We supply cleaning equipment to hotels, clubs and public pools, and they want a machine that works without a trailing cable or an attendant.
We need a cordless tracked pool cleaning robot, 2,000 a year. It is a premium product: reliability comes before cost, within reason.

1. It cleans floors and walls, up to the waterline, in pools to 10 m deep. Protection is IP68.
2. It stays in the pool all season, in chlorinated or salted water up to 30 °C, with sand about and full sun at the surface.
3. It runs for 2 hours on a charge and travels at 18 m/min or more. It recharges under water, unattended, within 3 hours. We will build the station to suit.
4. It passes at least 18 m³ of water an hour, keeps back dirt from 0.5 mm up, and holds 2 litres, or 1 kg wet. The dirt stays in when it stops.
5. It is no larger than 520 x 460 x 360 mm (length, width, height), and no heavier than 24 kg dry.
6. It can be lifted out wet by hand or with our recovery pole, whose hook needs an opening of 40 x 25 mm. The lifting point takes 250 N.
7. It crosses drain covers that stand 15 mm proud.
8. A 12 mm test finger must not reach the pump's moving parts. Opening the robot for cleaning must stop every drive.
9. One person empties it without tools. Our workshops change the battery with hand tools, leaving the tracks on.
10. The maker moulds plastics and does light metalwork. There is no money for metal casting dies, and assembly is by hand.

---

**Keeping 10 m of water out**

At 10 m the water presses with 1 bar, and two track drives and a pump have to get their power through the wall. Shaft seals are the obvious way. But each would run in sandy water all season, and one worn lip would flood the battery. I take magnetic couplings instead: motors inside, magnets on both sides of an unbroken wall. They cost magnets and a larger gap, but leave only still seals.

The wall between the magnets should not conduct, or it brakes them. So the hull is a moulded bell in PBT-GF30, 4 mm thick and open only below, with a well through its middle for the filter. A flat lid closes it on two silicone cords, one round the rim and one round the well. Each is 4 mm thick and squeezed to 3 mm. All 24 lid screws stand outside the dry room.

The lid is 3 mm stainless 316. Its longest span along the robot is 139 mm, from the well to a nose of the hull. As a plain strip it sees 0.1 x 139² / 8 = 242 N mm per mm of width, or 161 MPa, below the 205 MPa at which 316 yields. A lid in the hull's plastic would need about 8.4 mm for the same stiffness, and would keep the heat in. Ribs from roof to foot hold the well's long walls and the sides beside the magnets.

**Where the pump goes**

One central pump would sit above the filter. The filter's lid ends at 224 mm; 55 mm of motor and 115 mm of pump on top make 394 mm, over the 360 allowed. I put two smaller pumps fore and aft of the filter, at x = ±88, with their motors inside the hull. They turn in opposite directions, so their reactions cancel.

Water enters through a soft intake under the middle, lifts a silicone flap, passes the basket's mesh and leaves upward through two stacks. The upward jets also press the tracks onto floor or wall.

Each impeller has five blades with a 45 mm pitch, between radii of 22.8 and 34.5 mm. At 2,500 rpm that sweeps 2,106 mm² x 1.875 m/s, or 14 m³/h each. With slip I expect about 22 m³/h from the pair. Against 0.1 bar this is 61 W of water power, and the two motors give 0.2 N m each, 52 W a shaft. Two ring magnets face each other across 7.5 mm, and slip at about 0.6 N m. Silicon carbide washers take the axial load, some 90 N.

The suction draws the hood down with about 700 N. Stops on the hull's noses and roof carry that, so the foam gasket is not crushed.

**Tracks without shafts**

Each track runs on two wheels 276 mm apart. The rear one is driven at 45 rpm. Its 60 teeth take the track's cogs, 7.61 mm apart as moulded, which gives at least 20.5 m/min. The EPDM track is moulded endless and stretched on by 15 mm, so there is no tensioner to clog.

The gearmotor gives 3.5 N m rated and 5 N m peak. At 74.5 mm radius the rated torque is 47 N a track. The pair can therefore pull 94 N, well beyond what the tracks can grip under water. Ten magnets on each side, 9.5 mm apart, carry the torque and should slip a little under 6 N m, which limits the shock on the gearbox when a track jams suddenly.

The magnets also pull the drive disc outward with about 220 N. The gearbox should not carry that, so the disc has its own 15 x 28 x 7 mm ball bearing. An aluminium bar ties the feet of the two motor brackets together.

The wheels turn on hollow 316 stub axles with polymer bushes. Two track runs at 40 N and a quarter of the weight make about 95 N, acting 36 mm out from the hull. That bends the 12 mm axle with 22 MPa.

**Sinking, but only just**

Closed-cell foam fills the side blocks and the wheels. These pieces come to 2.8 litres, about 26 N of lift. Three 10 mm layers on the roof sit over the heavy track drives, and can be added or left out to trim the robot. I aim for about 5 N under water.

**Charge, heat and wiring**

Open contacts under water corrode, so the robot charges by induction. The coil sits behind the hull's front wall, about 13 mm from the outside of the hood. At 8 A a 17.5 Ah battery needs 2.2 hours plus the taper at the end. The pack holds 25.9 x 17.5 = 453 Wh.

Each pump motor loses about 15 W (24 V x 2.8 A, less 52 W). Two 6 mm aluminium frames under the roof carry the motors, and four aluminium legs lead the heat through gap pads into the lid and the water.

Four boards hang from the front frame and the motor brackets. The main harness, 6 mm thick, passes the well through 7 mm slots in the hull's ribs. The battery leads have slack, so the lid can be lowered far enough to unplug them. Motors, battery, coil, magnets, bearings and the lid's relief valve are bought.

**Opening it**

Four latches release the hood, which lifts off by its loop. A magnet in the hood holds two reed switches closed, so taking the hood off cuts all four drives. The basket then comes out by the grip on its cover.

Hood, side blocks and latches are ASA, for the sun. At 2,000 a year moulds pay for the plastics. The metal pieces are turned, sawn, or laser-cut and bent, so none needs a casting die. Edges where mould halves shut on each other lean 3°, which spares some slides.

**Assembly and service**

The hull lies upside down. Threaded inserts, coil and water sensor go in first, then both frames, built aside with their motors, then boards and gaskets. The battery is strapped to the lid, and the lid closes the hull and is leak-tested through the valve. Side trays, floats, blocks and inner wheels follow. The tracks are stretched on before the outer wheels close over them. Impellers, filter, hood, latch frames and bumper bars come last.

For a new battery the lid comes down between the side trays, with the tracks in place. Two nuts free the strap.

**Check against the brief**

1. Depth and IP68: to be tested. The lid holds by the sum above. The hull's side starts about 2 mm from the dry magnets, and I estimate 0.9 mm left at 10 m, before creep and warping. A long pressure test must measure both; if the wall touches, it needs more ribs. Wall climbing: missed as it stands. I estimate 13 to 20 N of grip. The robot displaces about 18 litres by my estimate, so it must weigh near 18.5 kg to press down with only 5 N. At the full 21 kg I declare, it would weigh some 29 N under water and not hold. More foam, or less mass, has to close that gap. This is the main risk. I choose foam: (29 - 5) N / 9.3 N a litre = 2.6 litres more, its place still to be worked out. The amount must be set by weighing the first robot under water, as 5% more displacement than I estimate would add 9 N of lift and float it. Waterline: not shown. Each litre that rises out of the water adds 9.8 N to carry, so how high the robot can clean has to be worked out with the foam's place.
2. A season in the pool: to be tested by soaking in chlorinated and in salted water, by running in sand at 30 °C, and under UV lamps, above all the loop, which is PP-GF30.
3. Running time: met, 2.5 hours at a steady 180 W (453 / 180). Cells of 2.75 Ah would hold 356 Wh and miss by about a minute, with nothing in hand for an ageing pack. So the pack has 3.5 Ah cells of the same size, and can lose a fifth of its charge with age before it falls below 2 hours. Speed: met, 20.5 m/min. Charging: 2.2 hours plus taper, to be tested under water, with the robot docking by itself.
4. Flow: about 22 m³/h, to be tested. Filter volume: met, 2.03 litres (2.21 inside, less 0.13 for the riser and 0.05 for mesh, flap and cover). Whether the cover's two clips lift 1 kg of wet dirt is to be tested. Dirt from 0.5 mm up: missed in part, as the mesh is fine enough but the cover's two 3 mm air holes and two 4 mm drains in the well's floor let some past. So do five 4 mm vents in the hood, and the gap of about 0.7 mm between the intake's spigot and the basket, which needs a soft lip on the spigot. Drains and vents need soft flaps that open outward and that the suction shuts, and the cover's holes need small floats that shut them once the air is out. How flaps and floats are held is still to be worked out. Mesh would not do, as wet it holds air up to 4 x 0.072 N/m / 0.5 mm = 576 Pa, or 59 mm of water. That air and water still get out is to be tested. Keeping the dirt in: to be tested, as the soft flap may sag under a full basket in air.
5. Size: met, 465 x 410 x 322 mm with the tracks stretched on. Mass: met, 21 kg.
6. Hook: met. The arched opening is 66 x 31 mm at its most, and still 45 mm wide at a height of 25 mm. The 250 N: missed as it stands. It runs through loop, hood, four latches and their frames, about 63 N a latch if they share evenly, which is to be tested. The latches' small barbs only keep them from falling open, and their hold needs testing too. A latch opening in mid-lift could drop 21 kg, so each needs a second catch, freed by a finger. Its shape is still to be worked out, as the hood leaves little room beside the latch.
7. Drain covers: met. The hard parts are at least 20 mm up, and the intake's skirts fold.
8. Test finger: met, as the guards' gaps are about 11 mm wide and the impellers turn 49 mm below them, out of reach of the finger's tip. Stop on opening: to be tested, as it hangs on the magnet's reach through the hull. A single reed switch stuck closed would leave bare blades turning, so two are wired in series.
9. Emptying: met, as latches, loop and basket grip are worked by hand. Battery change: met, with 24 screws and two nuts; the lid is 255 mm wide and the side trays stand 256.6 mm apart.
10. Volume and tooling: met, without casting dies. Cost: not costed, which must be done before release.

**Next steps**

1. Work out and draw the changes under points 1, 4 and 6; the model that follows has none of them yet.
2. Hold its release until all are in, the cost is worked out and the tests named above are passed: 6 and 8 could hurt someone, the rest miss the brief.

design.py (build123d, millimetres) builds the pieces and their assembly, and ends with product, the parts list, where each made piece names the folder of its shop programs. Its other words: bodies: what moves as one, the first standing still; joins: how the copies of a body hold; joints: a tree, each at 0 in the pose drawn; after: joints that move first; holds_by: the pair that keeps a setting, or hand, or load; flexible: thin and springy; stops: copies that meet at the end of a range; couples: gears, screws, belts and cables; rolls: how it runs on the floor; cables: drawn only; order: each copy with the way it comes from, and how far; show: about six seconds of the product at work; comes_out: pulls right out; along: threaded on before the wire is fixed; limbs: a latch, tab or flap that bends as part of its piece; yearly: how many are made in a year; spec: the ratings, loads, sizes and flows of such a product; drives: what moves each axis; tools: tool points with their payload. Part 1 of 4:

FILE: design.py
"""Cordless tracked pool cleaner. x runs along the tracks, the charging end is at -x, the floor is z = 0."""

import functools
import math

from build123d import *


# Running gear. Sizes ending in _Y count from the centre plane, those in _Z from the floor.
AXLE_X, AXLE_Z = 138, 92
WHEEL_R, WHEEL_WALL = 72, 3
WHEEL_Y = 130  # back of the inner wheel, the origin of all wheel pieces
TEETH, TOOTH_H, TEETH_W = 60, 3.3, 20
GROOVE_R, GROOVE_W = 68.5, 7  # takes the track's guide rib
SPIGOT_END, HUB_END, WHEEL_RIB_END = 35, 36, 17
DRUM_END, DISH = 62, 7
NOTCHES, NOTCH_W, NOTCH_L = 20, 6, 7
RING_R, RING_W = 50, 1.4  # ring groove in the dish
WHEEL_SCREW_R, WHEEL_SCREW_SEAT, RECESS_D = 14, 51, 9.5
FEED_POST_D, FEED_POST_AT = 3, (0, -17)  # the outer wheel's gate lies on its tip, clear of track and face
BAND_Y, BAND_W, BAND_T = 136, 55, 5
GUIDE_W, GUIDE_H = 6, 3.3
BAND_R = WHEEL_R - 2.4  # as moulded, in 70 Shore A: on the wheels it is stretched by 15 mm, to about 40 N a run
COGS, COG_ROOT, COG_TIP, COG_H = 132, 3.4, 2.4, 3  # mesh with the inner wheels' teeth
FINS, FIN_ROOT, FIN_TIP, FIN_OVERHANG, FIN_BARB = 46, 6, 1.6, 14, 8
AXLE_D, AXLE_BORE, AXLE_FOOT_D, AXLE_FOOT_T, AXLE_PLAY = 12, 6.2, 30, 2, 0.3
BUSH_OD, BUSH_L, BUSH_FLANGE, BUSH_T, BUSH_PLAY = 14, 12, 20, 1, 0.08
AXLE_INSERT, WHEEL_INSERT = (6, 8, 12.7), (4, 5.6, 8.1)  # heat-set inserts: thread, hole and length
LEAD_IN = 0.5  # chamfer of turned ends and seats
CORNER_R, ROOT_R, SHUT_OFF = 1.5, 0.8, 3  # mouldings: inside corners between walls, roots of ribs, and the lean of edges along which the mould's halves shut

# Hood
HOOD_X, HOOD_Y, HOOD_WALL, HOOD_DRAFT = 207, 128, 3, 1
HEM_Z, SKIRT_Z, SHOULDER_Z, STEP_Z, CROWN_Z, TURRET_Z = 75, 148, 183, 202, 251, 277
END_R, EDGE_R, ARCH_R = 42, 8, 64
CAMBER_R, SHOULDER_RISE, STEP_RISE = 1720, 8, 10  # shoulder and step rise from their ends to the middle
BEAD_W, BEAD_H = 11, 1.3  # the rounded rim of each flank
STEP_X, STEP_Y, STEP_R = 182, 114, 28
TOP_X, TOP_Y, TOP_R, TOP_DRAFT, TOP_EDGE_R = 175, 107, 32, 7, 19
CROWN_END, CROWN_SIDE, CROWN_CORNER = 8, 2, 9  # how far the top falls towards the step's ends, its sides, and across its ends
TURBINE_X, TURRET_R = 88, 46
PAD_Z, PAD_R = 137, 42
HEM_NOTCH_R, HEM_NOTCH_H = 14, 9
LATCH_Y, SLOT_X, SLOT_W = 88, 184.5, 40.6
EAR_X, EAR_Y, EAR_Z, EAR_T = 190, 27, 152, 4  # fixing of the ribbed inserts
POST_X, POST_Y, STOP_GAP, HOOD_PLAY_X, HOOD_PLAY_Y = 60, 52, 0.25, 0.3, 0.5  # the hood's stops and centring ribs
VENT_D, VENT_Y, VENT_XS = 4, 31, (-52, -37.5, 0, 37.5, 52)  # let the air out of the turret, one between each two ribs
STEP_VENT, STEP_VENT_Y, STEP_VENT_XS = (12, 2), 108.4, (-100, 0, 100)  # and out of the step
KEY_MAGNET, KEY_MAGNET_X, KEY_MAGNET_Z = (25, 10, 6), -144, 158  # closes both reed switches while the hood is on
STACK_D, STACK_TOP_Z, SHROUD_D, SHROUD_Z, THROAT_D, THROAT_Z = 80, 312, 78, 230, 72, 250
GUARD_D, GUARD_Z, GUARD_H, GUARD_SPOKES, GUARD_BEAD, GUARD_HUB_R = 74.2, 304, 6, 8, 0.5, 11
LOOP_X, LOOP_TOP_Z, LOOP_LEG, LOOP_BAR, LOOP_W, LOOP_SCREW_X = 42, 320, 12, 9, 18, 37.5

# End faces
INSERT_RIBS, INSERT_PITCH, INSERT_RIB_T, INSERT_RIB_H = 7, 5.2, 2.4, 7
INSERT_X, INSERT_TOP_Z, INSERT_WALL, INSERT_HOLLOW_W = 184.8, 176, 2.4, 34.4
KEEPER_X, KEEPER_Z, KEEPER_L, KEEPER_T = 189, 110, 12.8, 4  # the ledge that a latch hooks over
HOOK_T, FINGER_W, FINGER_T, FINGER_ROOT, FINGER_BEND = 4.5, 12, 1.1, 2, 6  # the hook and its springy tip
LATCH_W, LATCH_T, LATCH_FOOT_Z, LATCH_BARB, LATCH_OPEN = 33, 4, 70, 1.8, 90
LIP_W, LIP_T, LIP_TOP_Z, RECESS_TOP_Z = 39.6, 2.5, 122, 140  # a finger goes in over the lip, and pulls it
PIN_X, PIN_Z, PIN_D, PIN_L = 200.5, 85, 4, 40
LATCH_STOP_X, LATCH_STOP_T, LATCH_STOP_H = 188, 3, 8  # the bar that the foot of an open latch comes up against
FRAME_W, FRAME_TOP_Z, FRAME_WALL, CHEEK_T, CHEEK_TOP_Z = 252, 74, 2.4, 3, 105
FRAME_FOOT_X = 201.6
SLIT_Y, SLIT_W, SLIT_TOP_Z = 45, 1.5, 59
BUMPER_L, BUMPER_BACK_X, BUMPER_T, LUG_T, LUG_H = 244, 184, 4, 3, 7
CLIMB_R = 87.7  # all that lies low at the ends stays within this radius of the axles, so that the fins meet a wall first

# Side blocks
BLOCK_Y, BLOCK_FACE_Y, BLOCK_FOOT_Z, BLOCK_TOP_Z, BLOCK_WALL = 115, 190, 43, 147, 3
BLOCK_GAP, BLOCK_FOOT_X, TRAY_X, TRAY_Y, TRAY_Z, TRAY_WALL = 5, 68, 55, 128.3, 27, 2.8
BLOCK_SCREW_X, BLOCK_SCREW_Z = 26, 160
FLOAT_L, FLOAT_W, FLOAT_H, FLOAT_Y = 98, 52, 113, 159
WHEEL_FLOAT_D, WHEEL_FLOAT_BORE, WHEEL_FLOAT_L = 130, 44, 35

# Hull and lid
HULL_X, HULL_Y, HULL_R, HULL_WALL, HULL_DRAFT = 185, 113, 9, 4, 0.6
LID_Z, LID_T, LEDGE_Z, ROOF_Z = 32, 3, 146, 196
UPPER_X, UPPER_Y, UPPER_R = 177, 108, 24
NOSE_X, NOSE_Y, NOSE_TOP_Z, NOSE_R = 198, 38.5, 174, 36
FLANGE_X, FLANGE_Y, FLANGE_R = 202, 127.5, 10
WELL_X, WELL_Y, WELL_R, WELL_DRAFT, WELL_LEAD_IN = 53, 84, 12, 0.75, 2.5
GUIDE_X, GUIDE_Y, GUIDE_Z, GUIDE_TOP_Z, GUIDE_PLAY = 33, 65, 66, 112, 0.6  # ribs that lead the filter onto the intake
BOSS_D, BOSS_TOP_Z, PILOT_D, CLEAR_D = 9, 49, 3.3, 4.6
SMALL_BOSS_D, SMALL_BOSS_Z, SMALL_PILOT_D, SMALL_CLEAR_D, ACCESS_D = 7.6, 56, 2.8, 3.9, 7.2
RIB_T = 2.4
WEB_X, WEB_FOOT_Z, PASSAGE_Y, PASSAGE_Z, PASSAGE_W, BUTTRESS_X = 38, 106, 98, 117, 7, 87  # what props the sides, and the cables' way through it
FLANK_RIB_XS, FLANK_RIB_Y = (-52, 0, 52), 119.5
WELL_RIB_X, WELL_RIB_Y, DRIVE_RIB_X, DRIVE_RIB_Y, WALL_RIB_T, WALL_RIB_DRAFT = 68, 26, 92, 95.5, 4, 0.5  # ribs in the dry room, from roof to foot
AXLE_BOSS_Y, TURBINE_BOSS_Z, TURBINE_BOSS_D = 127, 208, 13
CORD_D, GLAND_W, GLAND_H, GLAND_RIB = 4, 5.2, 3, 1.4  # silicone gaskets, squeezed from 4 to 3
INTAKE_X, INTAKE_Y, INTAKE_WALL, INTAKE_FLANGE, NOZZLE_Z, SKIRT_FOOT_Z, SPIGOT_Z = 17, 53, 3, 9, 22, 12, 59
SEAL_W, SEAL_T = 9, 4  # foam between roof and hood, squeezed to 3 by the latches and to 2.75 by the suction
ROOF_RIB_X, ROOF_RIB_Y, ROOF_FLOAT_T, ROOF_FLOATS = 125, 40, 10, 3
SIDE_SCREW_Y, END_SCREW_X, FRAME_SCREW_X, FRAME_SCREW_Y = 122, 193, 194, 27
SIDE_SCREWS = [(x, s * SIDE_SCREW_Y) for x in (-178, -109, -52, 0, 52, 109, 178) for s in (-1, 1)]
END_SCREWS = [(e * END_SCREW_X, s * 50) for e in (-1, 1) for s in (-1, 1)]
WELL_SCREWS = [(e * 43, s * 42) for e in (-1, 1) for s in (-1, 1)] + [(0, -74), (0, 74)]
LID_SCREWS = SIDE_SCREWS + END_SCREWS + WELL_SCREWS
FRAME_SCREWS = [(e * FRAME_SCREW_X, s * LATCH_Y + k * FRAME_SCREW_Y) for e in (-1, 1) for s in (-1, 1) for k in (-1, 1)]
BUMPER_SCREWS = [(e * END_SCREW_X, s * LATCH_Y) for e in (-1, 1) for s in (-1, 1)]
TRAY_SCREWS = [(e * BLOCK_SCREW_X, s * 121.5) for s in (-1, 1) for e in (-1, 1)]
LID_PEGS, PEG_SLOT_L = [(-70, SIDE_SCREW_Y), (94, 0.5 - SIDE_SCREW_Y)], 6.2  # the second stands in a slot that points at the first, and takes up the hull's shrinkage
LID_CLEAR_D, EDGE_BREAK = 5, 0.3  # coarse clearance holes, for the same reason; chamfer of the rim and of the open holes
DRAIN_D, DRAINS = 4, [(-33.5, 0), (33.5, 0)]
VALVE_AT, VALVE_THREAD, VALVE_D, VALVE_H = (0, 97.5), 10, 16, 7

# Filter, 2 litres
BASKET_X, BASKET_Y, BASKET_R, BASKET_TOP_Z, BASKET_WALL = 47, 77, 10, 222, 2
RISER_X, RISER_Y, RISER_TOP_Z = 22.5, 58.5, 77
SIDE_WINDOWS, END_WINDOWS, WINDOW_H, WINDOW_BAR = (3, 37), (2, 29), 71, 6  # how many across, and how wide
MESH_T, MESH_LAP, MESH_Z = 0.5, 4, 134
FLAP_T, FLAP_SQUEEZE, FLAP_COLLAR_D, FLAP_SCREWS = 1.5, 0.3, 5, [(-17, y) for y in (-38, 0, 38)]
FLAP_STRIP_W, FLAP_STRIP_L, FLAP_STRIP_T, FLAP_PILOT_D = 9, 100, 1.5, 2.3
CLIP_W, CLIP_LEG, CLIP_BARB, COVER_VENT_D, COVER_VENT_Y = 34, 6, 0.8, 3, 45

# Track drive
MAGNETS, MAGNET_D, MAGNET_H, MAGNET_R, MAGNET_POCKET_D, MAGNET_SEAT = 10, 18, 10, 31, 18.1, 2
CUP_R, CUP_BORE_R, CUP_H, CUP_FLOOR, CUP_WALL = 43, 17, 16, 1.5, 2.5
CUP_PARTING = 4.5  # from the rim: parting line and gate lie clear of the bonded lap
LAP, BOND_GAP = 3, 0.1  # of the joints that are bonded with epoxy
BACKING_D, BACKING_BORE, BACKING_T = 80, 44, 4
GEARMOTOR_Y, GEARMOTOR_D, GEARBOX_L, GEARMOTOR_L = 74, 42, 46, 71
GEARMOTOR_PILOT, GEARMOTOR_PCD, SHAFT_D, SHAFT_L = 22, 35, 8, 20
KEY_B, KEY_L, KEY_DEPTH, KEYWAY_DEPTH, KEY_AT = 2, 12, 1.2, 1, 12.5
SHEET_T, SHEET_BEND_R, CLINCH_HOLE, STANDOFF_HOLE = 3, 4, 5.4, 4.2
HOUSING_D, HOUSING_L, HOUSING_PCD, HOUSING_RECESS, HOUSING_RECESS_D = 60, 15, 52, 6, 43
BEARING_BORE, BEARING_OD, BEARING_W, BEARING_RING, BEARING_AT = 15, 28, 7, 19.2, 9  # 6902, with C3 clearance
DISC_D, DISC_HUB_AT, DISC_AT, DISC_T = 82, 5.5, 19, 5  # _AT: from the gearmotor's face
CLIP_GROOVE, CLIP_T, CLIP_SLOT = 14.3, 1, 1.1  # DIN 471, 15 x 1
BRACKET_W, BRACKET_FOOT_Z, BRACKET_LEG = 62, 58, 27
BRACKET_NUTS = [(e * 18, 19) for e in (-1, 1)]  # along, and in from the gearmotor's face
TIE_NUTS = [(e * 7.5, 19) for e in (-1, 1)]
TIE_L, TIE_W, TIE_T, TIE_HOLE, TIE_SINK = 126, 30, 8, 4.5, 9.2
GAP_PAD = (24, 90, 1.27)  # squeezed to 1

# Turbines
DECK_Z, DECK_T, DECK_X0, DECK_X1, REAR_DECK_Y, FRONT_DECK_Y = 167, 6, 60, 170, 94, 102.5
DECK_NOTCH_W, DECK_NOTCH_X = 8, 71  # clears a rib of the well
DECK_SCREWS = [(x, s * y) for x, y in ((67, 86), (164, 16)) for s in (-1, 1)]
FRONT_LEG, FRONT_LEG_AT, FRONT_LEG_SCREWS = (60, 8), (-120, 98.5), [(-20, 0), (20, 0)]  # bars that take the frames' heat down to the lid
REAR_LEG, REAR_LEG_AT, REAR_LEG_SCREWS = (20, 25), (85, 80), [(0, -6.5), (0, 6.5)]
LEG_PAD_T, LEG_GAP, LEG_THREAD_L = 2.5, 1.8, 12  # gap pad under each bar, and what it is squeezed to
MOTOR_D, MOTOR_L, MOTOR_PILOT, MOTOR_PCD = 57, 55, 25, 38
RING_OD, RING_ID, RING_H, MAGNET_GAP = 40, 20, 5, 1
CARRIER_HUB_D, CARRIER_HUB_L, CARRIER_T, CARRIER_L, CROSS_PIN_D, CROSS_PIN_L = 18, 8, 4, 15, 2.5, 16
ROTOR_Z, ROTOR_R, ROTOR_FOOT_R, ROTOR_H, ROTOR_WALL, CAP_T, CAP_RIM = 197, 22.8, 22.4, 57, 2.2, 1.5, 1
BLADES, BLADE_R, BLADE_SPAN, BLADE_PITCH, BLADE_T, BLADE_AT = 5, 34.5, 60, 45, 2.4, 37
SPINDLE_D, SPINDLE_SHANK, COLLAR_D, COLLAR_T = 6, 12, 12, 2
THRUST_SEAT_D, THRUST_D, THRUST_T = 13, 15, 2  # two washers of silicon carbide take the pull of magnets and pump, some 90 N
ROTOR_BUSH_OD, ROTOR_BUSH_L, ROTOR_BUSH_FLANGE = 8, 8, 12
E_CLIP_GROOVE, E_CLIP_D, E_CLIP_T, E_CLIP_SLOT = 5, 11, 0.7, 0.75  # DIN 6799

# Battery and electrics
BATTERY_X, BATTERY_L, BATTERY_W, BATTERY_H = -124, 98, 140, 72
STRAP_X, STRAP_W, STRAP_T, STUD_Y, STRAP_END_Y, STRAP_HOLE = -148, 30, 2, 83, 92, 5.5
CRADLE_T, CRADLE_H, CRADLE_HOLE = 1.5, 20, 7
BATTERY_PAD, PAD_GAP = (26, 120, 6), 4  # foam under the strap, and what it is squeezed to
COIL_D, COIL_T, SENSOR_D, SENSOR_T, SENSOR_Z = 64, 18, 28, 11, 76
BOARD_T, BOARD_R, BOARD_HOLE, STANDOFF_L = 1.6, 3, 3.2, 12
SIDE_BOARD, SIDE_BOARD_AT = (102, 60), (-115, 63)  # main and induction boards
SIDE_BOARD_HOLES = [(x, y) for x in (-42, 36) for y in (-25, 25)]
BEACON_BOARD, BEACON_BOARD_X, BEACON_BOARD_HOLES = (44, 56), -144, [(0, -23), (0, 23)]
MOTOR_BOARD = (78, 136)
MOTOR_BOARD_HOLES = [(x, s * (GEARMOTOR_Y - y)) for x, y in BRACKET_NUTS for s in (-1, 1)]
MAIN_PLUGS = {"battery": (-24, -19), "motors": (16, -19), "beacon": (-26, 23), "induction": (-7, 23), "water": (10, 23)}
INDUCTION_PLUGS = {"coil": (-42, 0), "battery": (42, 0), "main": (21, -23), "thermistor": (45, -14)}
BEACON_PLUG = (14, 0)
MOTOR_PLUG_X = -34
MOTOR_PLUGS = {"front turbine": 33, "near track": 11, "rear turbine": -11, "far track": -33, "main": -55}
POWER_PIN_PITCH, POWER_PIN_HOLE, COIL_PIN_PITCH, COIL_PIN_HOLE, PLUG_PEG_PITCH, PLUG_PEG_HOLE = 5, 1.8, 3.96, 1.7, 7.7, 3  # XT30; JST VH; Micro-Fit 3.0
COIL_PLUG_H, POWER_PLUG_H, SIGNAL_PLUG_H, HARNESS_PLUG_H, MOTOR_PLUG_L, MOTOR_PLUG_H = 16.5, 17, 8, 18, 16, 7.4

FIN_H = AXLE_Z - BAND_R - BAND_T
LATCH_FACE = HOOD_X - 0.7 - PIN_X
LATCH_STOP_Z = PIN_Z - LATCH_FACE + LATCH_T
FLOOR_Z = LID_Z + LID_T
SEAL_Z = FLOOR_Z + GLAND_H
FLANGE_TOP_Z = SEAL_Z + HULL_WALL
CEILING_Z = ROOF_Z - HULL_WALL
DRUM_START = TEETH_W + GROOVE_W
AXLE_L = WHEEL_Y + HUB_END + BUSH_T + AXLE_PLAY - AXLE_BOSS_Y
STEM_AT = TURBINE_BOSS_Z + COLLAR_T + 2 * THRUST_T + BUSH_T - ROTOR_Z
E_CLIP_AT = ROTOR_Z + ROTOR_H + BUSH_T + AXLE_PLAY - TURBINE_BOSS_Z
ROTOR_WAIST = BLADE_AT + (BLADE_T + BLADE_PITCH * BLADE_SPAN / 360) / 2
SPINDLE_TOP = E_CLIP_AT + 4
DISC_L, CLIP_AT = DISC_AT + DISC_T - DISC_HUB_AT, BEARING_AT - DISC_HUB_AT
CARRIER_Z = CEILING_Z - MAGNET_GAP - RING_H - CARRIER_T - CARRIER_HUB_L
LEG_L = DECK_Z - FLOOR_Z - LEG_GAP
BATTERY_Z = FLOOR_Z + CRADLE_T
STRAP_LEG_Y, STRAP_H = BATTERY_W / 2 + 0.5, BATTERY_H + PAD_GAP  # inside
BOARD_Z = DECK_Z + DECK_T - STANDOFF_L
MOTOR_BOARD_Z = BRACKET_FOOT_Z + SHEET_T - STANDOFF_L
UP = (Align.CENTER, Align.CENTER, Align.MIN)
DOWN = (Align.CENTER, Align.CENTER, Align.MAX)
CUT = Mode.SUBTRACT


def lean(height, draft):
    """How far a wall of this height leans at this draft."""
    return abs(height) * math.tan(math.radians(draft))


def circle_of(radius, count, start=0):
    """Points evenly spaced on a circle."""
    turns = [math.radians(start + 360 * k / count) for k in range(count)]
    return [(radius * math.cos(t), radius * math.sin(t)) for t in turns]


def slab(x, y, r, z0, z1, draft):
    """A block that reaches to +-x and +-y at z0, with corners of radius r, and narrows towards z1."""
    with BuildPart() as block:
        with BuildSketch(Plane((0, 0, z0), x_dir=(1, 0, 0), z_dir=(0, 0, z1 - z0))):
            if r:
                RectangleRounded(2 * x, 2 * y, r)
            else:
                Rectangle(2 * x, 2 * y)
        extrude(amount=abs(z1 - z0), taper=draft)
    return block.part


def peg(d, z0, z1, draft=0.6):
    """A round boss or core pin, d across at z0, that narrows towards z1."""
    with BuildPart() as pin:
        with BuildSketch(Plane.XZ):
            Polygon((0, z0), (d / 2, z0), (d / 2 - lean(z1 - z0, draft), z1), (0, z1), align=None)
        revolve(axis=Axis.Z)
    return pin.part


def rib(a, b, z0, z1, t=RIB_T, draft=0.6):
    """A drafted rib from point a to point b, t thick at its root z0."""
    middle = Location(((a[0] + b[0]) / 2, (a[1] + b[1]) / 2, 0), math.degrees(math.atan2(b[1] - a[1], b[0] - a[0])))
    return slab(math.dist(a, b) / 2, t / 2, 0, z0, z1, draft).moved(middle)


def turned(*points):
    """A round body from its half section, given as (radius, height)."""
    with BuildPart() as body:
        with BuildSketch(Plane.XZ):
            Polygon(*points, align=None)
        revolve(axis=Axis.Z)
    return body.part


def ring(bore, outside, z0, z1):
    return turned((bore / 2, z0), (outside / 2, z0), (outside / 2, z1), (bore / 2, z1))


def inside_corners(part, longer=0):
    """The edges, longer than this, in which two faces of a part meet at a sharp inside corner."""
    sides = {}
    for face in part.faces():
        for edge in face.edges():
            sides.setdefault(edge, []).append((face, edge))
    corners = ShapeList()
    for (first, edge), (second, _) in (pair for pair in sides.values() if len(pair) == 2):
        if edge.length > longer and first.normal_at(edge @ 0.5).cross(second.normal_at(edge @ 0.5)).dot(edge % 0.5) < -0.4:
            corners.append(edge)
    return corners


def outward(side, x, y, z=AXLE_Z):
    """A place on one side of the robot (-1 near, 1 far), with its z pointing outward and its y up."""
    return Plane((x, side * y, z), x_dir=(-side, 0, 0), z_dir=(0, side, 0)).location


def endward(x, z=0):
    """A place at the +x end, with its z along +x, its x along +y and its y up."""
    return Plane((x, 0, z), x_dir=(0, 1, 0), z_dir=(1, 0, 0)).location


# ---------------------------------------------------------------- hood and what it carries


@functools.cache
def hood_top(w):
    """The crowned top of the hood, w inside its skin."""
    with BuildPart() as crown:
        for x, drop, fall in ((-STEP_X, CROWN_END, CROWN_CORNER), (0, 0, CROWN_SIDE), (STEP_X, CROWN_END, CROWN_CORNER)):
            with BuildSketch(Plane.YZ.offset(x)):
                with BuildLine():
                    ridge = CROWN_Z - w - drop
                    Bezier((-STEP_Y, ridge - fall), (0, ridge + fall), (STEP_Y, ridge - fall))
                    Polyline((STEP_Y, ridge - fall), (STEP_Y, SHOULDER_Z), (-STEP_Y, SHOULDER_Z), (-STEP_Y, ridge - fall))
                make_face()
        loft()
    with BuildPart() as top:
        add(slab(TOP_X - w, TOP_Y - w, TOP_R - w, STEP_Z - 4, CROWN_Z + 5, TOP_DRAFT))
        add(crown.part, mode=Mode.INTERSECT)
        fillet(top.faces().sort_by(Axis.Z)[-1].edges(), TOP_EDGE_R - w)
    return top.part


def camber(top, w):
    """What lies w under an arch along the hood whose crest is at top."""
    reach, r = HOOD_X + 1, CAMBER_R - w
    ends = top - CAMBER_R + math.sqrt(r * r - reach * reach)
    with BuildPart() as arch:
        with BuildSketch(Plane.XZ):
            with BuildLine():
                ThreePointArc((-reach, ends), (0, top - w), (reach, ends))
                Polyline((reach, ends), (reach, 0), (-reach, 0), (-reach, ends))
            make_face()
        extrude(amount=2 * HOOD_Y, both=True)
    return arch.part


def hood_flanks(w, half, draft=HOOD_DRAFT):
    """The lower hood with its arched shoulder and rounded ends, w inside its skin and this far to each side."""
    upright = SHOULDER_Z - END_R - HEM_Z
    with BuildPart() as body:
        add(slab(HOOD_X - w + lean(upright, draft) - lean(upright, HOOD_DRAFT), half, 0, HEM_Z, STEP_Z, draft))
        add(camber(SHOULDER_Z + SHOULDER_RISE, w), mode=Mode.INTERSECT)
        shoulder = body.faces().sort_by(Axis.Z)[-1].edges().sort_by(Axis.X)
        fillet([shoulder[0], shoulder[-1]], END_R - w)
    return body.part


@functools.cache
def hood_body(w):
    """The hood as a solid, w inside its skin."""
    with BuildPart() as pads:  # flat round charging faces
        with Locations((0, 0, PAD_Z)):
            Cylinder(PAD_R - w, 2 * HOOD_X + 2, rotation=(0, 90, 0))
        add(slab(HOOD_X - w + (-0.2 if w else 0.2), HOOD_Y, 0, HEM_Z, SHOULDER_Z, HOOD_DRAFT), mode=Mode.INTERSECT)
        if w:
            fillet(pads.edges().filter_by(GeomType.LINE, reverse=True), CORNER_R)
    with BuildPart() as step:
        add(slab(STEP_X - w, STEP_Y - w, STEP_R - w, SHOULDER_Z - 14, CROWN_Z, 1.5))
        add(camber(STEP_Z + STEP_RISE, w), mode=Mode.INTERSECT)
        fillet(step.faces().sort_by(Axis.Z)[-1].edges(), 0.5 if w else 2.5)
    with BuildPart() as turret:
        for z in (CROWN_Z - 14, TURRET_Z - w):
            with BuildSketch(Plane.XY.offset(z)):
                SlotCenterToCenter(2 * TURBINE_X, 2 * (TURRET_R - w - lean(z - CROWN_Z + 14, 1.5)))
        loft(ruled=True)
        fillet(turret.faces().sort_by(Axis.Z)[-1].edges(), CORNER_R if w else 2.5)
    with BuildPart() as body:
        add(hood_flanks(w, HOOD_Y - w * (1 + BEAD_H / HOOD_WALL)))
        flanks = body.faces().sort_by(Axis.Y)
        fillet([e for f in (flanks[0], flanks[-1]) for e in f.edges() if e.center().Z > HEM_Z + 1], EDGE_R - w)
        add([step.part, hood_top(w), turret.part])
        if not w:
            fillet(inside_corners(body.part), CORNER_R)
        add(pads.part)
    return body.part


def hood_panels():
    """What is sunk into each flank under its rim; it is drafted downward."""
    face = HOOD_Y - lean(SHOULDER_Z - HEM_Z, HOOD_DRAFT) - BEAD_H
    with BuildPart() as panels:
        add(hood_flanks(BEAD_W, 2 * HOOD_Y, SHUT_OFF))
        add(slab(2 * HOOD_X, face, 0, SHOULDER_Z, HEM_Z, 0.6), mode=CUT)
    return panels.part


def step_vents():
    with BuildPart() as vents:
        with Locations([(x, s * STEP_VENT_Y) for x in STEP_VENT_XS for s in (-1, 1)]):
            add(slab(STEP_VENT[0] / 2, STEP_VENT[1] / 2, 0, STEP_Z + STEP_RISE + 1, STEP_Z + 1, 0.6))
    return vents.part


def hood_openings():
    """What is cut from the hood's rim: arches over wheels and side blocks, and a notch at each end."""
    foot = AXLE_X + ARCH_R + 1
    reach = foot - lean(SKIRT_Z - HEM_Z + 1, SHUT_OFF)
    with BuildPart() as openings:
        with BuildSketch(Plane.XZ):
            with BuildLine():
                FilletPolyline((-foot, HEM_Z - 1), (-reach, SKIRT_Z), (reach, SKIRT_Z), (foot, HEM_Z - 1), radius=SKIRT_Z - AXLE_Z)
                Line((-foot, HEM_Z - 1), (foot, HEM_Z - 1))
            make_face()
        extrude(amount=2 * HOOD_Y, both=True)
        with BuildSketch(Plane.YZ):
            with Locations((0, HEM_Z + HEM_NOTCH_H - HEM_NOTCH_R)):
                Circle(HEM_NOTCH_R)
        extrude(amount=2 * HOOD_X, both=True)
    return openings.part


def latch_slots():
    """Two slots in each end of the hood, for inserts and latches."""
    grow = lean(SHOULDER_Z - HEM_Z, 0.6)
    with BuildPart() as slots:
        with Locations([(e * (SLOT_X + SLOT_W / 2), s * LATCH_Y) for e in (-1, 1) for s in (-1, 1)]):
            add(slab(SLOT_W / 2 + grow, SLOT_W / 2 + grow, 0, HEM_Z - 1, SHOULDER_Z, 0.6))
    return slots.part


def make_hood():
    inside, seat = TURRET_Z - HOOD_WALL, STEP_Z - HOOD_WALL
    with BuildPart() as fittings:
        add(slab(TOP_X + 0.2, TOP_Y + 0.2, TOP_R, STEP_Z + STEP_RISE, seat, 0.6))  # level seat of the gasket
        add(hood_top(HOOD_WALL), mode=CUT)
        with Locations([(e * EAR_X, s * LATCH_Y + k * EAR_Y) for e in (-1, 1) for s in (-1, 1) for k in (-1, 1)]) as ears:
            add(peg(7.5, SHOULDER_Z, EAR_Z))
        for x in (-45, -30, 30, 45):  # ribs that carry the lifting loop
            add(rib((x, -TURRET_R), (x, TURRET_R), inside + 1, inside - 14, 1.9))
        for y in (-60, 60):  # fingers that keep the filter down
            add(rib((-14, y), (14, y), CROWN_Z, BASKET_TOP_Z + BASKET_WALL + 0.5, 2))
        for e in (-1, 1):  # the suction, some 700 N, draws the hood down onto stops on the noses and posts on the roof
            add(rib((e * (STEP_X - 1), 0), (e * (NOSE_X - 5), 0), NOSE_TOP_Z + 4, NOSE_TOP_Z + STOP_GAP))
            x = KEY_MAGNET_X + e * (KEY_MAGNET[0] / 2 + 1.2)  # the magnet's seat
            add(rib((x, HOOD_Y - 10), (x, HOOD_Y), SHOULDER_Z + 2, KEY_MAGNET_Z - KEY_MAGNET[1] / 2, 2))
            for s in (-1, 1):
                add([rib((e * (BASKET_X + 2), s * POST_Y), (e * (POST_X + 4), s * POST_Y), CROWN_Z, ROOF_Z + STOP_GAP, 2.8),
                     rib((e * POST_X, s * POST_Y - 8), (e * POST_X, s * POST_Y + 8), CROWN_Z, ROOF_Z + STOP_GAP)])
                x = WELL_X - HOOD_PLAY_X + lean(CROWN_Z - ROOF_Z, 0.6)  # the stacks are centred lengthwise in the well, and across on the hull beside them
                add(rib((e * (BASKET_X + 2), s * POST_Y), (e * x, s * POST_Y), CROWN_Z, ROOF_Z - 9, 2.8))
                y = UPPER_Y - lean(SHOULDER_Z - LEDGE_Z + 6, 1) - lean(STEP_Z + STEP_RISE - SHOULDER_Z, 0.6) + HOOD_PLAY_Y
                add(rib((e * TURBINE_X, s * y), (e * TURBINE_X, s * STEP_Y), STEP_Z + STEP_RISE, SHOULDER_Z, 2))
        add(hood_body(HOOD_WALL / 2), mode=Mode.INTERSECT)
    with BuildPart() as hood:
        add(hood_body(0))
        add(hood_body(HOOD_WALL), mode=CUT)
        add(fittings.part)
        roots = inside_corners(hood.part).filter_by_position(Axis.X, -TURBINE_X, TURBINE_X).filter_by_position(Axis.Y, -WELL_Y, WELL_Y)
        fillet(roots.filter_by_position(Axis.Z, STEP_Z, TURRET_Z), ROOT_R)
        add([hood_panels(), hood_openings(), latch_slots(), step_vents()], mode=CUT)
        with Locations((-TURBINE_X, 0, inside - 0.1), (TURBINE_X, 0, inside - 0.1)):
            Cylinder(SHROUD_D / 2 + 0.1, 2 * HOOD_WALL, align=UP, mode=CUT)
        with Locations((-LOOP_SCREW_X, 0, TURRET_Z), (LOOP_SCREW_X, 0, TURRET_Z)):
            Hole(CLEAR_D / 2, HOOD_WALL + 1)
        with Locations([(x, VENT_Y, TURRET_Z) for x in VENT_XS]):
            Hole(VENT_D / 2, HOOD_WALL + 1)
        with Locations([place * Pos(Z=EAR_Z) for place in ears.locations]):
            add(peg(SMALL_PILOT_D + 0.1, 0, 16), mode=CUT)
    return hood.part


def make_stack():
    """Outlet stack and shroud of one impeller; its shoulder stands on z = 0."""
    foot, throat, seat, top = (z - TURRET_Z for z in (SHROUD_Z, THROAT_Z, GUARD_Z, STACK_TOP_Z))
    bore, bead = GUARD_D / 2 + 0.1, seat + GUARD_H + 0.1
    with BuildPart() as stack:
        add(turned((SHROUD_D / 2, 0), (STACK_D / 2, 0), (STACK_D / 2 - lean(top, 0.6), top), (bore + 0.2, top),
                   (bore - GUARD_BEAD - 0.1, bead + 0.6), (bore - GUARD_BEAD - 0.1, bead + 0.3), (bore + 0.05, bead), (bore, seat),
                   (THROAT_D / 2 + lean(seat - throat, 0.6), seat), (THROAT_D / 2, throat), (THROAT_D / 2 + 0.2, foot + 2),
                   (THROAT_D / 2 + 1.2, foot), (SHROUD_D / 2 - lean(foot, 0.6), foot)))
        fillet(stack.edges().group_by(Axis.Z)[-1].sort_by(SortBy.RADIUS)[-1], 0.8)
    return stack.part


def make_guard():
    rim, middle, hub, t = GUARD_D / 2, 22.5, GUARD_HUB_R, 2
    taper = lean(GUARD_H, 1)
    with BuildPart() as guard:
        add(turned((rim - 2.6, 0), (rim - 0.6, 0), (rim, 1), (rim - taper, GUARD_H), (rim - 2.6 + taper, GUARD_H)))
        add(turned((middle - t / 2, 0), (middle + t / 2, 0), (middle + t / 2 - taper, GUARD_H), (middle - t / 2 + taper, GUARD_H)))
        add(turned((0, GUARD_H - t), (hub - t - taper, GUARD_H - t), (hub - t, 0), (hub, 0), (hub - taper, GUARD_H), (0, GUARD_H)))
        with PolarLocations(0, GUARD_SPOKES):
            add(rib((hub - 1, 0), (rim - 1.5, 0), 0, GUARD_H, t))
    return guard.part


def loop_outline(w):
    """The arch of the lifting loop, w inside its outer edge."""
    with BuildSketch() as arch:
        with BuildLine():
            half, top = LOOP_X - w, LOOP_TOP_Z - TURRET_Z - w
            Polyline((-half, LOOP_LEG), (-half, 0), (half, 0), (half, LOOP_LEG))
            EllipticalCenterArc((0, LOOP_LEG), half, top - LOOP_LEG, start_angle=0, arc_size=180)
        make_face()
    return arch.sketch


def make_lifting_loop():
    """An I-section bow, drawn lying: it stands on y = 0."""
    half, draft, base, flange = LOOP_W / 2, lean(LOOP_W / 2, 1.5), 3, 2.7
    with BuildPart() as opening:
        loft([loop_outline(LOOP_BAR), loop_outline(LOOP_BAR - draft).moved(Pos(Z=half))])
        split(bisect_by=Plane((0, base, 0), z_dir=(0, 1, 0.026)))
    with BuildPart() as groove:
        loft([loop_outline(flange + draft).moved(Pos(Z=2)), loop_outline(flange).moved(Pos(Z=half))])
        loft([loop_outline(LOOP_BAR - flange - draft).moved(Pos(Z=2)), loop_outline(LOOP_BAR - flange).moved(Pos(Z=half))], mode=CUT)
        split(bisect_by=Plane((0, base, 0), z_dir=(0, 1, 0.026)))
        Box(2 * LOOP_X, 32, 9, mode=CUT)  # the web is thicker where the screws bite
    with BuildPart() as loop:
        loft([loop_outline(0), loop_outline(draft).moved(Pos(Z=half))])
        add([opening.part, groove.part], mode=CUT)
        mirror(about=Plane.XY)
        with Locations(Plane.XZ):
            add(peg(10, 0, -0.5, 30), mode=CUT)  # clears the hood's gate mark
            with Locations((-LOOP_SCREW_X, 0), (LOOP_SCREW_X, 0)):
                add(peg(PILOT_D + 0.1, 0, -14), mode=CUT)
    return loop.part


def end_profile(w, foot):
    """What lies inside the hood's rounded end, w under its skin, from the height foot upward."""
    centre = (HOOD_X - lean(SHOULDER_Z - END_R - HEM_Z, HOOD_DRAFT) - END_R, SHOULDER_Z - END_R)
    with BuildPart() as bar:
        with BuildSketch(Plane.XZ):
            with Locations(centre):
                Circle(END_R - w)
                Rectangle(2 * (END_R - w), centre[1] - foot, align=(Align.CENTER, Align.MAX))
            with Locations((0, foot)):
                Rectangle(2 * HOOD_X, SHOULDER_Z, align=(Align.CENTER, Align.MIN), mode=Mode.INTERSECT)
        extrude(amount=SLOT_W, both=True)
    return bar.part


def inward(half, z0, z1, to):
    """A drafted block from the end of the hood in to x = to."""
    return slab(half, (z1 - z0) / 2, 0, HOOD_X - INSERT_X, to - INSERT_X, 0.8).moved(endward(INSERT_X, (z0 + z1) / 2))


def forward(half, z0, z1, to):
    """A drafted block from the back of an insert out to x = to."""
    return slab(half, (z1 - z0) / 2, 0, 0, to - INSERT_X, 0.8).moved(endward(INSERT_X, (z0 + z1) / 2))


def finger_recess():
    """Room for the hook, and for a finger over it."""
    with BuildPart() as hook:
        add(inward(INSERT_HOLLOW_W / 2, KEEPER_Z - lean(HOOD_X - KEEPER_X, 0.8), KEEPER_Z + HOOK_T + 0.4, KEEPER_X))
        fillet(hook.edges().filter_by(lambda edge: abs((edge % 0).X) > 0.9).group_by(Axis.Z)[0], LEAD_IN)
    with BuildPart() as recess:
        add(inward(INSERT_HOLLOW_W / 2, KEEPER_Z + 1, RECESS_TOP_Z, KEEPER_X))
        fillet(recess.edges().filter_by_position(Axis.X, 0, HOOD_X - 1).filter_by_position(Axis.Z, KEEPER_Z + HOOK_T, SHOULDER_Z), INSERT_WALL / 2)
        add(hook.part)
    return recess.part


def insert_hollow():
    """What is open towards the back of an insert: its hollow, the room for the latch's barb, and the slots in its ears."""
    foot, half, r = KEEPER_Z - KEEPER_T - 2, INSERT_HOLLOW_W / 2, 1.9
    reach, mouth = EAR_X + r - INSERT_X, r + lean(EAR_X - INSERT_X, SHUT_OFF)
    with BuildPart() as slot:  # it widens towards its mouth
        with BuildSketch(Plane.XY.offset(EAR_Z - EAR_T / 2)):
            Polygon((INSERT_X, -mouth), (EAR_X, -r), (EAR_X, r), (INSERT_X, mouth), align=None)
            with Locations((EAR_X, 0)):
                Circle(r)
        extrude(amount=EAR_T, both=True)
        add(slab(EAR_Y, EAR_T / 2 + lean(reach, SHUT_OFF), 0, 0, reach + 1, SHUT_OFF).moved(endward(INSERT_X, EAR_Z - EAR_T / 2)), mode=Mode.INTERSECT)
    with BuildPart() as hollow:
        add(forward(half, RECESS_TOP_Z + INSERT_WALL, INSERT_TOP_Z, HOOD_X))
        add(end_profile(INSERT_RIB_H + INSERT_WALL, foot), mode=Mode.INTERSECT)
        add(forward(half, foot, RECESS_TOP_Z + 2 * INSERT_WALL, KEEPER_X - INSERT_WALL))
        corners = hollow.edges().filter_by_position(Axis.X, INSERT_X + 0.1, HOOD_X).filter_by_position(Axis.Z, KEEPER_Z, INSERT_TOP_Z)
        fillet([edge for edge in corners if edge not in inside_corners(hollow.part)], INSERT_WALL / 2)
        add(forward(half, foot, KEEPER_Z + HOOK_T, KEEPER_X))
        split(bisect_by=Plane((KEEPER_X, 0, KEEPER_Z - KEEPER_T), z_dir=(-lean(1, SHUT_OFF), 0, 1)))
        with Locations((0, -EAR_Y), (0, EAR_Y)):
            add(slot.part)
    return hollow.part


def make_ribbed_insert():
    """Fills the top of a slot in the hood, and carries the ledge that the latch hooks over."""
    foot = KEEPER_Z - KEEPER_T
    with BuildPart() as grooves:
        for k in range(INSERT_RIBS - 1):
            z = RECESS_TOP_Z + k * INSERT_PITCH
            add(inward(SLOT_W, z + INSERT_RIB_T - 0.3, z + INSERT_PITCH + 0.2, INSERT_X + INSERT_WALL))
        add([inward(INSERT_HOLLOW_W / 2, foot - 2, KEEPER_Z + 1, KEEPER_X + KEEPER_L), inward(SLOT_W, foot - 2, LIP_TOP_Z + 1.5, HOOD_X - LIP_T - 1.2)])  # for the latch's strap and lip
        add(end_profile(INSERT_RIB_H, foot), mode=CUT)
    with BuildPart() as insert:
        add(forward(SLOT_W / 2 - 0.2, foot, INSERT_TOP_Z, HOOD_X))
        add(end_profile(0, foot), mode=Mode.INTERSECT)
        with Locations((0, 1.5 - EAR_Y), (0, EAR_Y - 1.5)):  # ears
            add(forward(6.5, EAR_Z - EAR_T, EAR_Z, EAR_X + 5))
        add([grooves.part, insert_hollow(), finger_recess()], mode=CUT)
        fillet(inside_corners(insert.part, INSERT_HOLLOW_W + 2), ROOT_R)
    return insert.part


def make_latch():
    """Drawn lying, about its pin: x is outward and y is up. The load bears just outside the pin, and so holds it shut; the barb keeps it from falling open, also while the suction draws the hood down onto its stops."""
    face, foot, hook, top = LATCH_FACE, LATCH_FOOT_Z - PIN_Z, KEEPER_Z - PIN_Z, LIP_TOP_Z - PIN_Z
    back, keeper, seam = face - LATCH_T, KEEPER_X - PIN_X, CHEEK_TOP_Z + 1 - PIN_Z

    def ledge(x):
        return x, hook - lean(x - keeper, 0.8)

    with BuildPart() as latch:
        with BuildSketch():  # strap and hook
            Polygon((back, foot), (face, foot), (face, seam - 1), (face - 0.5, seam - 1), (face - 0.5, seam), (face, seam), (face, hook + HOOK_T), (0, hook + HOOK_T),
                    (-FINGER_ROOT, hook + FINGER_T + 0.8), ledge(-FINGER_ROOT), ledge(back), align=None)
        extrude(amount=LATCH_W / 2, both=True, taper=0.6)
        add([peg(PIN_D + 5.2, 0, s * LATCH_W / 2) for s in (-1, 1)])  # eye
        with BuildSketch() as lip:
            with Locations((face, seam)):
                Rectangle(LIP_T, top - seam, align=(Align.MAX, Align.MIN))
            fillet(lip.vertices().group_by(Axis.Y)[-1], 1)
        extrude(amount=LIP_W / 2, both=True, taper=0.6)
        with BuildSketch():  # finger and barb
            Polygon((0, hook + FINGER_T), (keeper - 3.3, hook + FINGER_T), (keeper - 3.3, hook + 0.4), (keeper - LATCH_BARB - 0.6, hook - LATCH_BARB),
                    (keeper - LATCH_BARB, hook - LATCH_BARB), ledge(keeper), ledge(0), align=None)
        extrude(amount=FINGER_W / 2, both=True, taper=0.6)
        add([peg(PIN_D + 0.5, s * LATCH_W / 2, 0, 0.55) for s in (-1, 1)], mode=CUT)
    return latch.part


@functools.cache
def latch_frame_body(w):
    """The sloping band under the hem, w inside its skin; it is open towards the hull."""
    with BuildPart() as body:
        for z, front, half in ((FLANGE_TOP_Z, FRAME_FOOT_X, FRAME_W / 2 - 1.5), (FRAME_TOP_Z, HOOD_X - 0.4, FRAME_W / 2)):
            back = HULL_X + 0.7 - w + lean(FRAME_TOP_Z - z, SHUT_OFF)
            with BuildSketch(Plane.XY.offset(z)) as plan:
                with Locations((back, 0)):
                    Rectangle(front - w - back, 2 * (half - w), align=(Align.MIN, Align.CENTER))
                fillet(plan.vertices().group_by(Axis.X)[-1], 7 - w)
        loft()
    return body.part


def latch_frame_slits():
    """Two upright grooves in the band's face."""
    slope = (HOOD_X - 0.4 - FRAME_FOOT_X) / (FRAME_TOP_Z - FLANGE_TOP_Z)
    deepest = FRAME_FOOT_X + slope * (SLIT_TOP_Z - FLANGE_TOP_Z) - FRAME_WALL / 2
    with BuildPart() as slits:
        with Locations((FRAME_FOOT_X, -SLIT_Y), (FRAME_FOOT_X, SLIT_Y)):
            add(rib((-2, 0), (8, 0), FLANGE_TOP_Z, SLIT_TOP_Z, SLIT_W))
        split(bisect_by=Plane((deepest, 0, SLIT_TOP_Z), z_dir=(1, 0, -0.75 * slope)))
    return slits.part


def under_latch_stops():
    """The room under each latch's stop bar, which is open down through the floor"""
    half = PIN_L / 2 - CHEEK_T + lean(LATCH_STOP_Z - FRAME_TOP_Z, 0.6) + 0.1
    back, front, spread = LATCH_STOP_X - LATCH_STOP_T / 2, LATCH_STOP_X + LATCH_STOP_T / 2, lean(LATCH_STOP_Z - FLANGE_TOP_Z, SHUT_OFF)
    with BuildPart() as rooms:
        with Locations((0, -LATCH_Y), (0, LATCH_Y)):
            add(slab(HOOD_X, half, 0, LATCH_STOP_Z, FLANGE_TOP_Z, -0.6))
        with BuildSketch(Plane.XZ):
            Polygon((back - 2 * spread, FLANGE_TOP_Z), (front + spread, FLANGE_TOP_Z), (front, LATCH_STOP_Z), (back, LATCH_STOP_Z), align=None)
        extrude(amount=FRAME_W / 2, both=True, mode=Mode.INTERSECT)
    return rooms.part


def latch_frame_moulding():
    top, inner, floor = FRAME_TOP_Z, PIN_L / 2 - CHEEK_T, FLANGE_TOP_Z + FRAME_WALL
    middle, half = (HULL_X + HOOD_X) / 2, (HOOD_X - HULL_X) / 2 - 0.7
    cheeks = [(middle, s * LATCH_Y + k * (inner + CHEEK_T / 2)) for s in (-1, 1) for k in (-1, 1)]
    screws = [(x, y) for x, y in FRAME_SCREWS if x > 0]
    with BuildPart() as webs:
        with Locations(cheeks):
            add(slab(half + 2, CHEEK_T / 2 + lean(top - FLANGE_TOP_Z, 0.6), 0, FLANGE_TOP_Z, top, 0.6))
        with Locations(screws):
            add([peg(SMALL_BOSS_D, FLANGE_TOP_Z, SMALL_BOSS_Z), rib((0, 0), (12, 0), FLANGE_TOP_Z, SMALL_BOSS_Z - 1, 2)])
        for s in (-1, 1):  # a floor at each corner
            add(rib((middle, s * (LATCH_Y - FRAME_SCREW_Y - 5)), (middle, s * FRAME_W), FLANGE_TOP_Z, floor, 4 * half))
        add(latch_frame_body(0), mode=Mode.INTERSECT)
    with BuildPart() as tab:  # fills the notch in the hem
        with Locations((HOOD_X - 0.4 - FRAME_WALL / 2, 0)):
            add(rib((0, -HEM_NOTCH_R), (0, HEM_NOTCH_R), top, HEM_Z + HEM_NOTCH_H, FRAME_WALL))
        with Locations(endward(HOOD_X, HEM_Z + HEM_NOTCH_H - HEM_NOTCH_R)):
            Cylinder(HEM_NOTCH_R - 1, 4 * FRAME_WALL, mode=Mode.INTERSECT)
    with BuildPart() as frame:
        add(latch_frame_body(0))
        add([latch_frame_body(FRAME_WALL), latch_frame_slits()], mode=CUT)
        with Locations((middle, -LATCH_Y), (middle, LATCH_Y)):  # pockets under the latches
            add(slab(2 * half, inner + 1, 0, top, floor, 0.6), mode=CUT)
        add([webs.part, tab.part])
        with Locations(cheeks):
            add(slab(half, CHEEK_T / 2, 0, top, CHEEK_TOP_Z, 0.6))
        with Locations((LATCH_STOP_X, -LATCH_Y), (LATCH_STOP_X, LATCH_Y)):
            add(slab(LATCH_STOP_T / 2, inner + 1, 0, LATCH_STOP_Z, LATCH_STOP_Z + LATCH_STOP_H, 0.6))
        add(under_latch_stops(), mode=CUT)
        with Locations(screws):
            add(peg(SMALL_PILOT_D + 0.1, FLANGE_TOP_Z, SMALL_BOSS_Z), mode=CUT)
    return frame.part


def make_latch_frame():
    with BuildPart() as frame:
        add(latch_frame_moulding())
        with Locations(outward(1, PIN_X, 0, PIN_Z)):
            Hole((PIN_D - 0.05) / 2, FRAME_W / 2)
    return frame.part


def climb_x(z):
    """How far a piece may reach at this height."""
    return AXLE_X + math.sqrt(CLIMB_R ** 2 - (AXLE_Z - z) ** 2)

def make_bumper_bar():
    """A skid under the end of the lid, with a lug at each end."""
    sole, tip, half = LID_Z - BUMPER_T, LID_Z - BUMPER_T - LUG_H, BUMPER_L / 2
    with BuildPart() as bar:
        add(slab(HOOD_X, half, 0, LID_Z, sole, 1))
        with Locations((0, LUG_T / 2 + 0.5 - half), (0, half - LUG_T / 2 - 0.5)):
            add(slab(HOOD_X, LUG_T / 2, 0, sole, tip, 1))
        with BuildSketch(Plane.XZ):
            Polygon((BUMPER_BACK_X + 0.5, tip), (climb_x(tip), tip), (climb_x(sole), sole), (climb_x(LID_Z - 1), LID_Z - 1), (climb_x(LID_Z - 1), LID_Z), (BUMPER_BACK_X, LID_Z), align=None)
        extrude(amount=half + 1, both=True, mode=Mode.INTERSECT)
        with Locations([(x, y) for x, y in END_SCREWS if x > 0]):  # room for the heads of the lid's screws
            add(peg(8.6, sole, LID_Z), mode=CUT)
        with Locations([Pos(x, y, sole) * Rot(X=180) for x, y in BUMPER_SCREWS if x > 0]):
            CounterSinkHole(TIE_HOLE / 2, TIE_SINK / 2, BUMPER_T, counter_sink_angle=90)
    return bar.part


def block_outline(w):
    """The side block between the wheels, w inside its skin, about the axles' height; it runs on past the foot."""
    r, top, foot = WHEEL_R + BLOCK_GAP - 1 + w, BLOCK_TOP_Z - AXLE_Z + 0.7 - w, BLOCK_FOOT_Z - AXLE_Z - 8
    horn = top - 3 - w / 3
    horn_x = AXLE_X - math.sqrt(r * r - horn * horn)
    with BuildSketch() as outline:
        with BuildLine():
            Polyline((0, top), (horn_x, top), (horn_x, horn))
            RadiusArc((horn_x, horn), (AXLE_X - r, 0), -r)
            TangentArc((AXLE_X - r, 0), (BLOCK_FOOT_X + 3 - w, foot), tangent=(0, -1))
            Line((BLOCK_FOOT_X + 3 - w, foot), (0, foot))
            mirror(about=Plane.YZ)
        make_face()
    return outline.sketch


@functools.cache
def block_body(w):
    with BuildPart() as body:
        depth = BLOCK_FACE_Y - BLOCK_Y - w
        loft([block_outline(w), block_outline(w + lean(depth, 1)).moved(Pos(Z=depth))], ruled=True)
    return body.part


def make_side_block():
    """Drawn lying, face up, with its open rim on z = 0."""
    foot, face = BLOCK_FOOT_Z - AXLE_Z, BLOCK_FACE_Y - BLOCK_Y
    top, screw = BLOCK_TOP_Z - AXLE_Z, BLOCK_SCREW_Z - AXLE_Z
    with BuildPart() as block:
        add(block_body(0))
        fillet(block.faces().sort_by(Axis.Z)[-1].edges(), 1.2)
        add(block_body(BLOCK_WALL), mode=CUT)
        fillet(inside_corners(block.part, 1), CORNER_R)
        split(bisect_by=Plane((0, foot, 0), z_dir=(0, 1, 0)))
        with Locations((0, foot, face - BLOCK_WALL)):  # tongue behind the tray's rim
            Box(2 * TRAY_X, 8, 2.5, align=DOWN)
        with BuildSketch() as ear:
            with Locations((0, top - 1)):
                Rectangle(2 * BLOCK_SCREW_X + 16, screw - top + 8, align=(Align.CENTER, Align.MIN))
            fillet(ear.vertices().group_by(Axis.Y)[-1], 5)
            with Locations((-BLOCK_SCREW_X, screw), (BLOCK_SCREW_X, screw)):
                Circle(1.95, mode=CUT)
        extrude(amount=BLOCK_WALL)
        fillet(inside_corners(block.part, 2 * BLOCK_SCREW_X).filter_by_position(Axis.Y, foot + 1, screw), CORNER_R)
    return block.part


@functools.cache
def tray_body(w):
    """The tray under a side block as a solid, w inside its skin."""
    with BuildPart() as body:
        with BuildSketch(Plane.XZ) as section:
            Polygon((-TRAY_X + w / 2, TRAY_Z + w), (TRAY_X - w / 2, TRAY_Z + w), (BLOCK_FOOT_X - w - 0.3, BLOCK_FOOT_Z - 8), (BLOCK_FOOT_X - w, BLOCK_FOOT_Z),
                    (-BLOCK_FOOT_X + w, BLOCK_FOOT_Z), (-BLOCK_FOOT_X + w + 0.3, BLOCK_FOOT_Z - 8), align=None)
            fillet(section.vertices().filter_by_position(Axis.Y, TRAY_Z, BLOCK_FOOT_Z - 1), 10 - w)
        extrude(amount=-BLOCK_FACE_Y - 1)
        with Locations((0, (TRAY_Y + BLOCK_FACE_Y) / 2)):
            add(slab(2 * BLOCK_FOOT_X, (BLOCK_FACE_Y - TRAY_Y) / 2 - w, 0, BLOCK_FOOT_Z, TRAY_Z - 1, 1), mode=Mode.INTERSECT)
    return body.part


def make_side_tray():
    """It hangs on the hull's flange, so that the lid comes off between the trays."""
    back = TRAY_Y + TRAY_WALL / 2
    with BuildPart() as tray:
        add(tray_body(0))
        add(tray_body(TRAY_WALL), mode=CUT)
        fillet(inside_corners(tray.part), CORNER_R)
        add(rib((-BLOCK_SCREW_X - 12, back), (BLOCK_SCREW_X + 12, back), BLOCK_FOOT_Z, SMALL_BOSS_Z, TRAY_WALL))
        for x, y in TRAY_SCREWS[2:]:
            add(rib((x, y), (x, back), FLANGE_TOP_Z, SMALL_BOSS_Z, 4))
            with Locations((x, y)):
                add(peg(SMALL_BOSS_D, FLANGE_TOP_Z, SMALL_BOSS_Z))
                add(peg(SMALL_PILOT_D + 0.1, FLANGE_TOP_Z, SMALL_BOSS_Z), mode=CUT)
        with Locations([(e * (TRAY_X - 6), BLOCK_FACE_Y - 5) for e in (-1, 1)]):  # drains
            add(peg(DRAIN_D - 1, TRAY_Z, TRAY_Z + TRAY_WALL + 1, 0), mode=CUT)
    return tray.part


def make_side_float():
    """Rigid closed-cell foam"""
    with BuildPart() as block:
        Box(FLOAT_L, FLOAT_W, FLOAT_H, align=UP)
    return block.part


# ---------------------------------------------------------------- tracks and wheels


def make_wheel_float():
    """Rigid closed-cell foam, shut in between the halves of a wheel"""
    return ring(WHEEL_FLOAT_BORE, WHEEL_FLOAT_D, 0, WHEEL_FLOAT_L)


def band_places(count, radius, start=0):
    """Where fins or cogs stand on the band, evenly along its middle line: x along the band, y outward. The first is start pitches from the middle of a run."""
    r = BAND_R + BAND_T / 2
    half = 2 * AXLE_X + math.pi * r
    places = []
    for k in range(count // 2):
        s = (2 * half * (start + k) / count + AXLE_X) % half
        bend = math.degrees(max(s - 2 * AXLE_X, 0) / r)
        place = Pos(min(s - AXLE_X, AXLE_X), 0) * Rot(Z=-bend) * Pos(0, radius)
        places += [place, Rot(Z=180) * place]
    return places


def make_track():
    """Drawn lying, with its inner edge on z = 0."""
    guide = WHEEL_Y + TEETH_W + GROOVE_W / 2 - BAND_Y
    root, tip = FIN_ROOT / 2, FIN_TIP / 2
    section = [(-tip - 0.2, -BAND_T / 2), (tip + 0.2, -BAND_T / 2), (root, 0), (tip, FIN_H), (-tip, FIN_H), (-root, 0)]
    point = [(-tip, -FIN_BARB), (tip, -FIN_BARB), (tip + 0.2, 0), (tip - 0.1, FIN_H - 1), (0.1 - tip, FIN_H - 1), (-tip - 0.2, 0)]
    with BuildPart() as fin:
        with BuildSketch():
            Polygon((-root, -1), (root, -1), *section[2:], align=None)
        extrude(amount=BAND_W)
        for z, outline in ((BAND_W, section), (BAND_W + FIN_OVERHANG, point)):  # it runs out to a blade beside the wheel
            with BuildSketch(Plane.XY.offset(z)):
                Polygon(*outline, align=None)
        loft(ruled=True)
    with BuildPart() as track:
        with BuildSketch():
            SlotCenterToCenter(2 * AXLE_X, 2 * (BAND_R + BAND_T))
            SlotCenterToCenter(2 * AXLE_X, 2 * BAND_R, mode=CUT)
        extrude(amount=BAND_W)
        with BuildSketch(Plane.XY.offset(guide)):
            SlotCenterToCenter(2 * AXLE_X, 2 * BAND_R + BAND_T)
            SlotCenterToCenter(2 * AXLE_X, 2 * (BAND_R - GUIDE_H), mode=CUT)
        extrude(amount=GUIDE_W / 2, both=True)
        with BuildSketch():
            with Locations(band_places(COGS, BAND_R, 0.5)):
                Polygon((-COG_TIP / 2, -COG_H), (COG_TIP / 2, -COG_H), (COG_ROOT / 2, 0.1), (-COG_ROOT / 2, 0.1), align=None)
        extrude(amount=guide)
        with Locations(band_places(FINS, BAND_R + BAND_T)):
            add(fin.part)
    return track.part


def cored_bore(d, z0, z1):
    """The room of two core pins that meet half way, with lead-ins; it leaves stock for reaming to d."""
    mouth, cored, middle = d / 2 + LEAD_IN, d / 2 - 0.3, (z0 + z1) / 2
    return turned((0, z0), (mouth, z0), (cored, z0 + mouth - cored), (cored - lean(middle - z0, 0.6), middle), (cored, z1 - mouth + cored), (mouth, z1), (0, z1))


def reamed(moulding, d):
    """A moulding with the seat of its two bushes reamed in line."""
    with BuildPart() as piece:
        add(moulding)
        Hole(d / 2)
    return piece.part
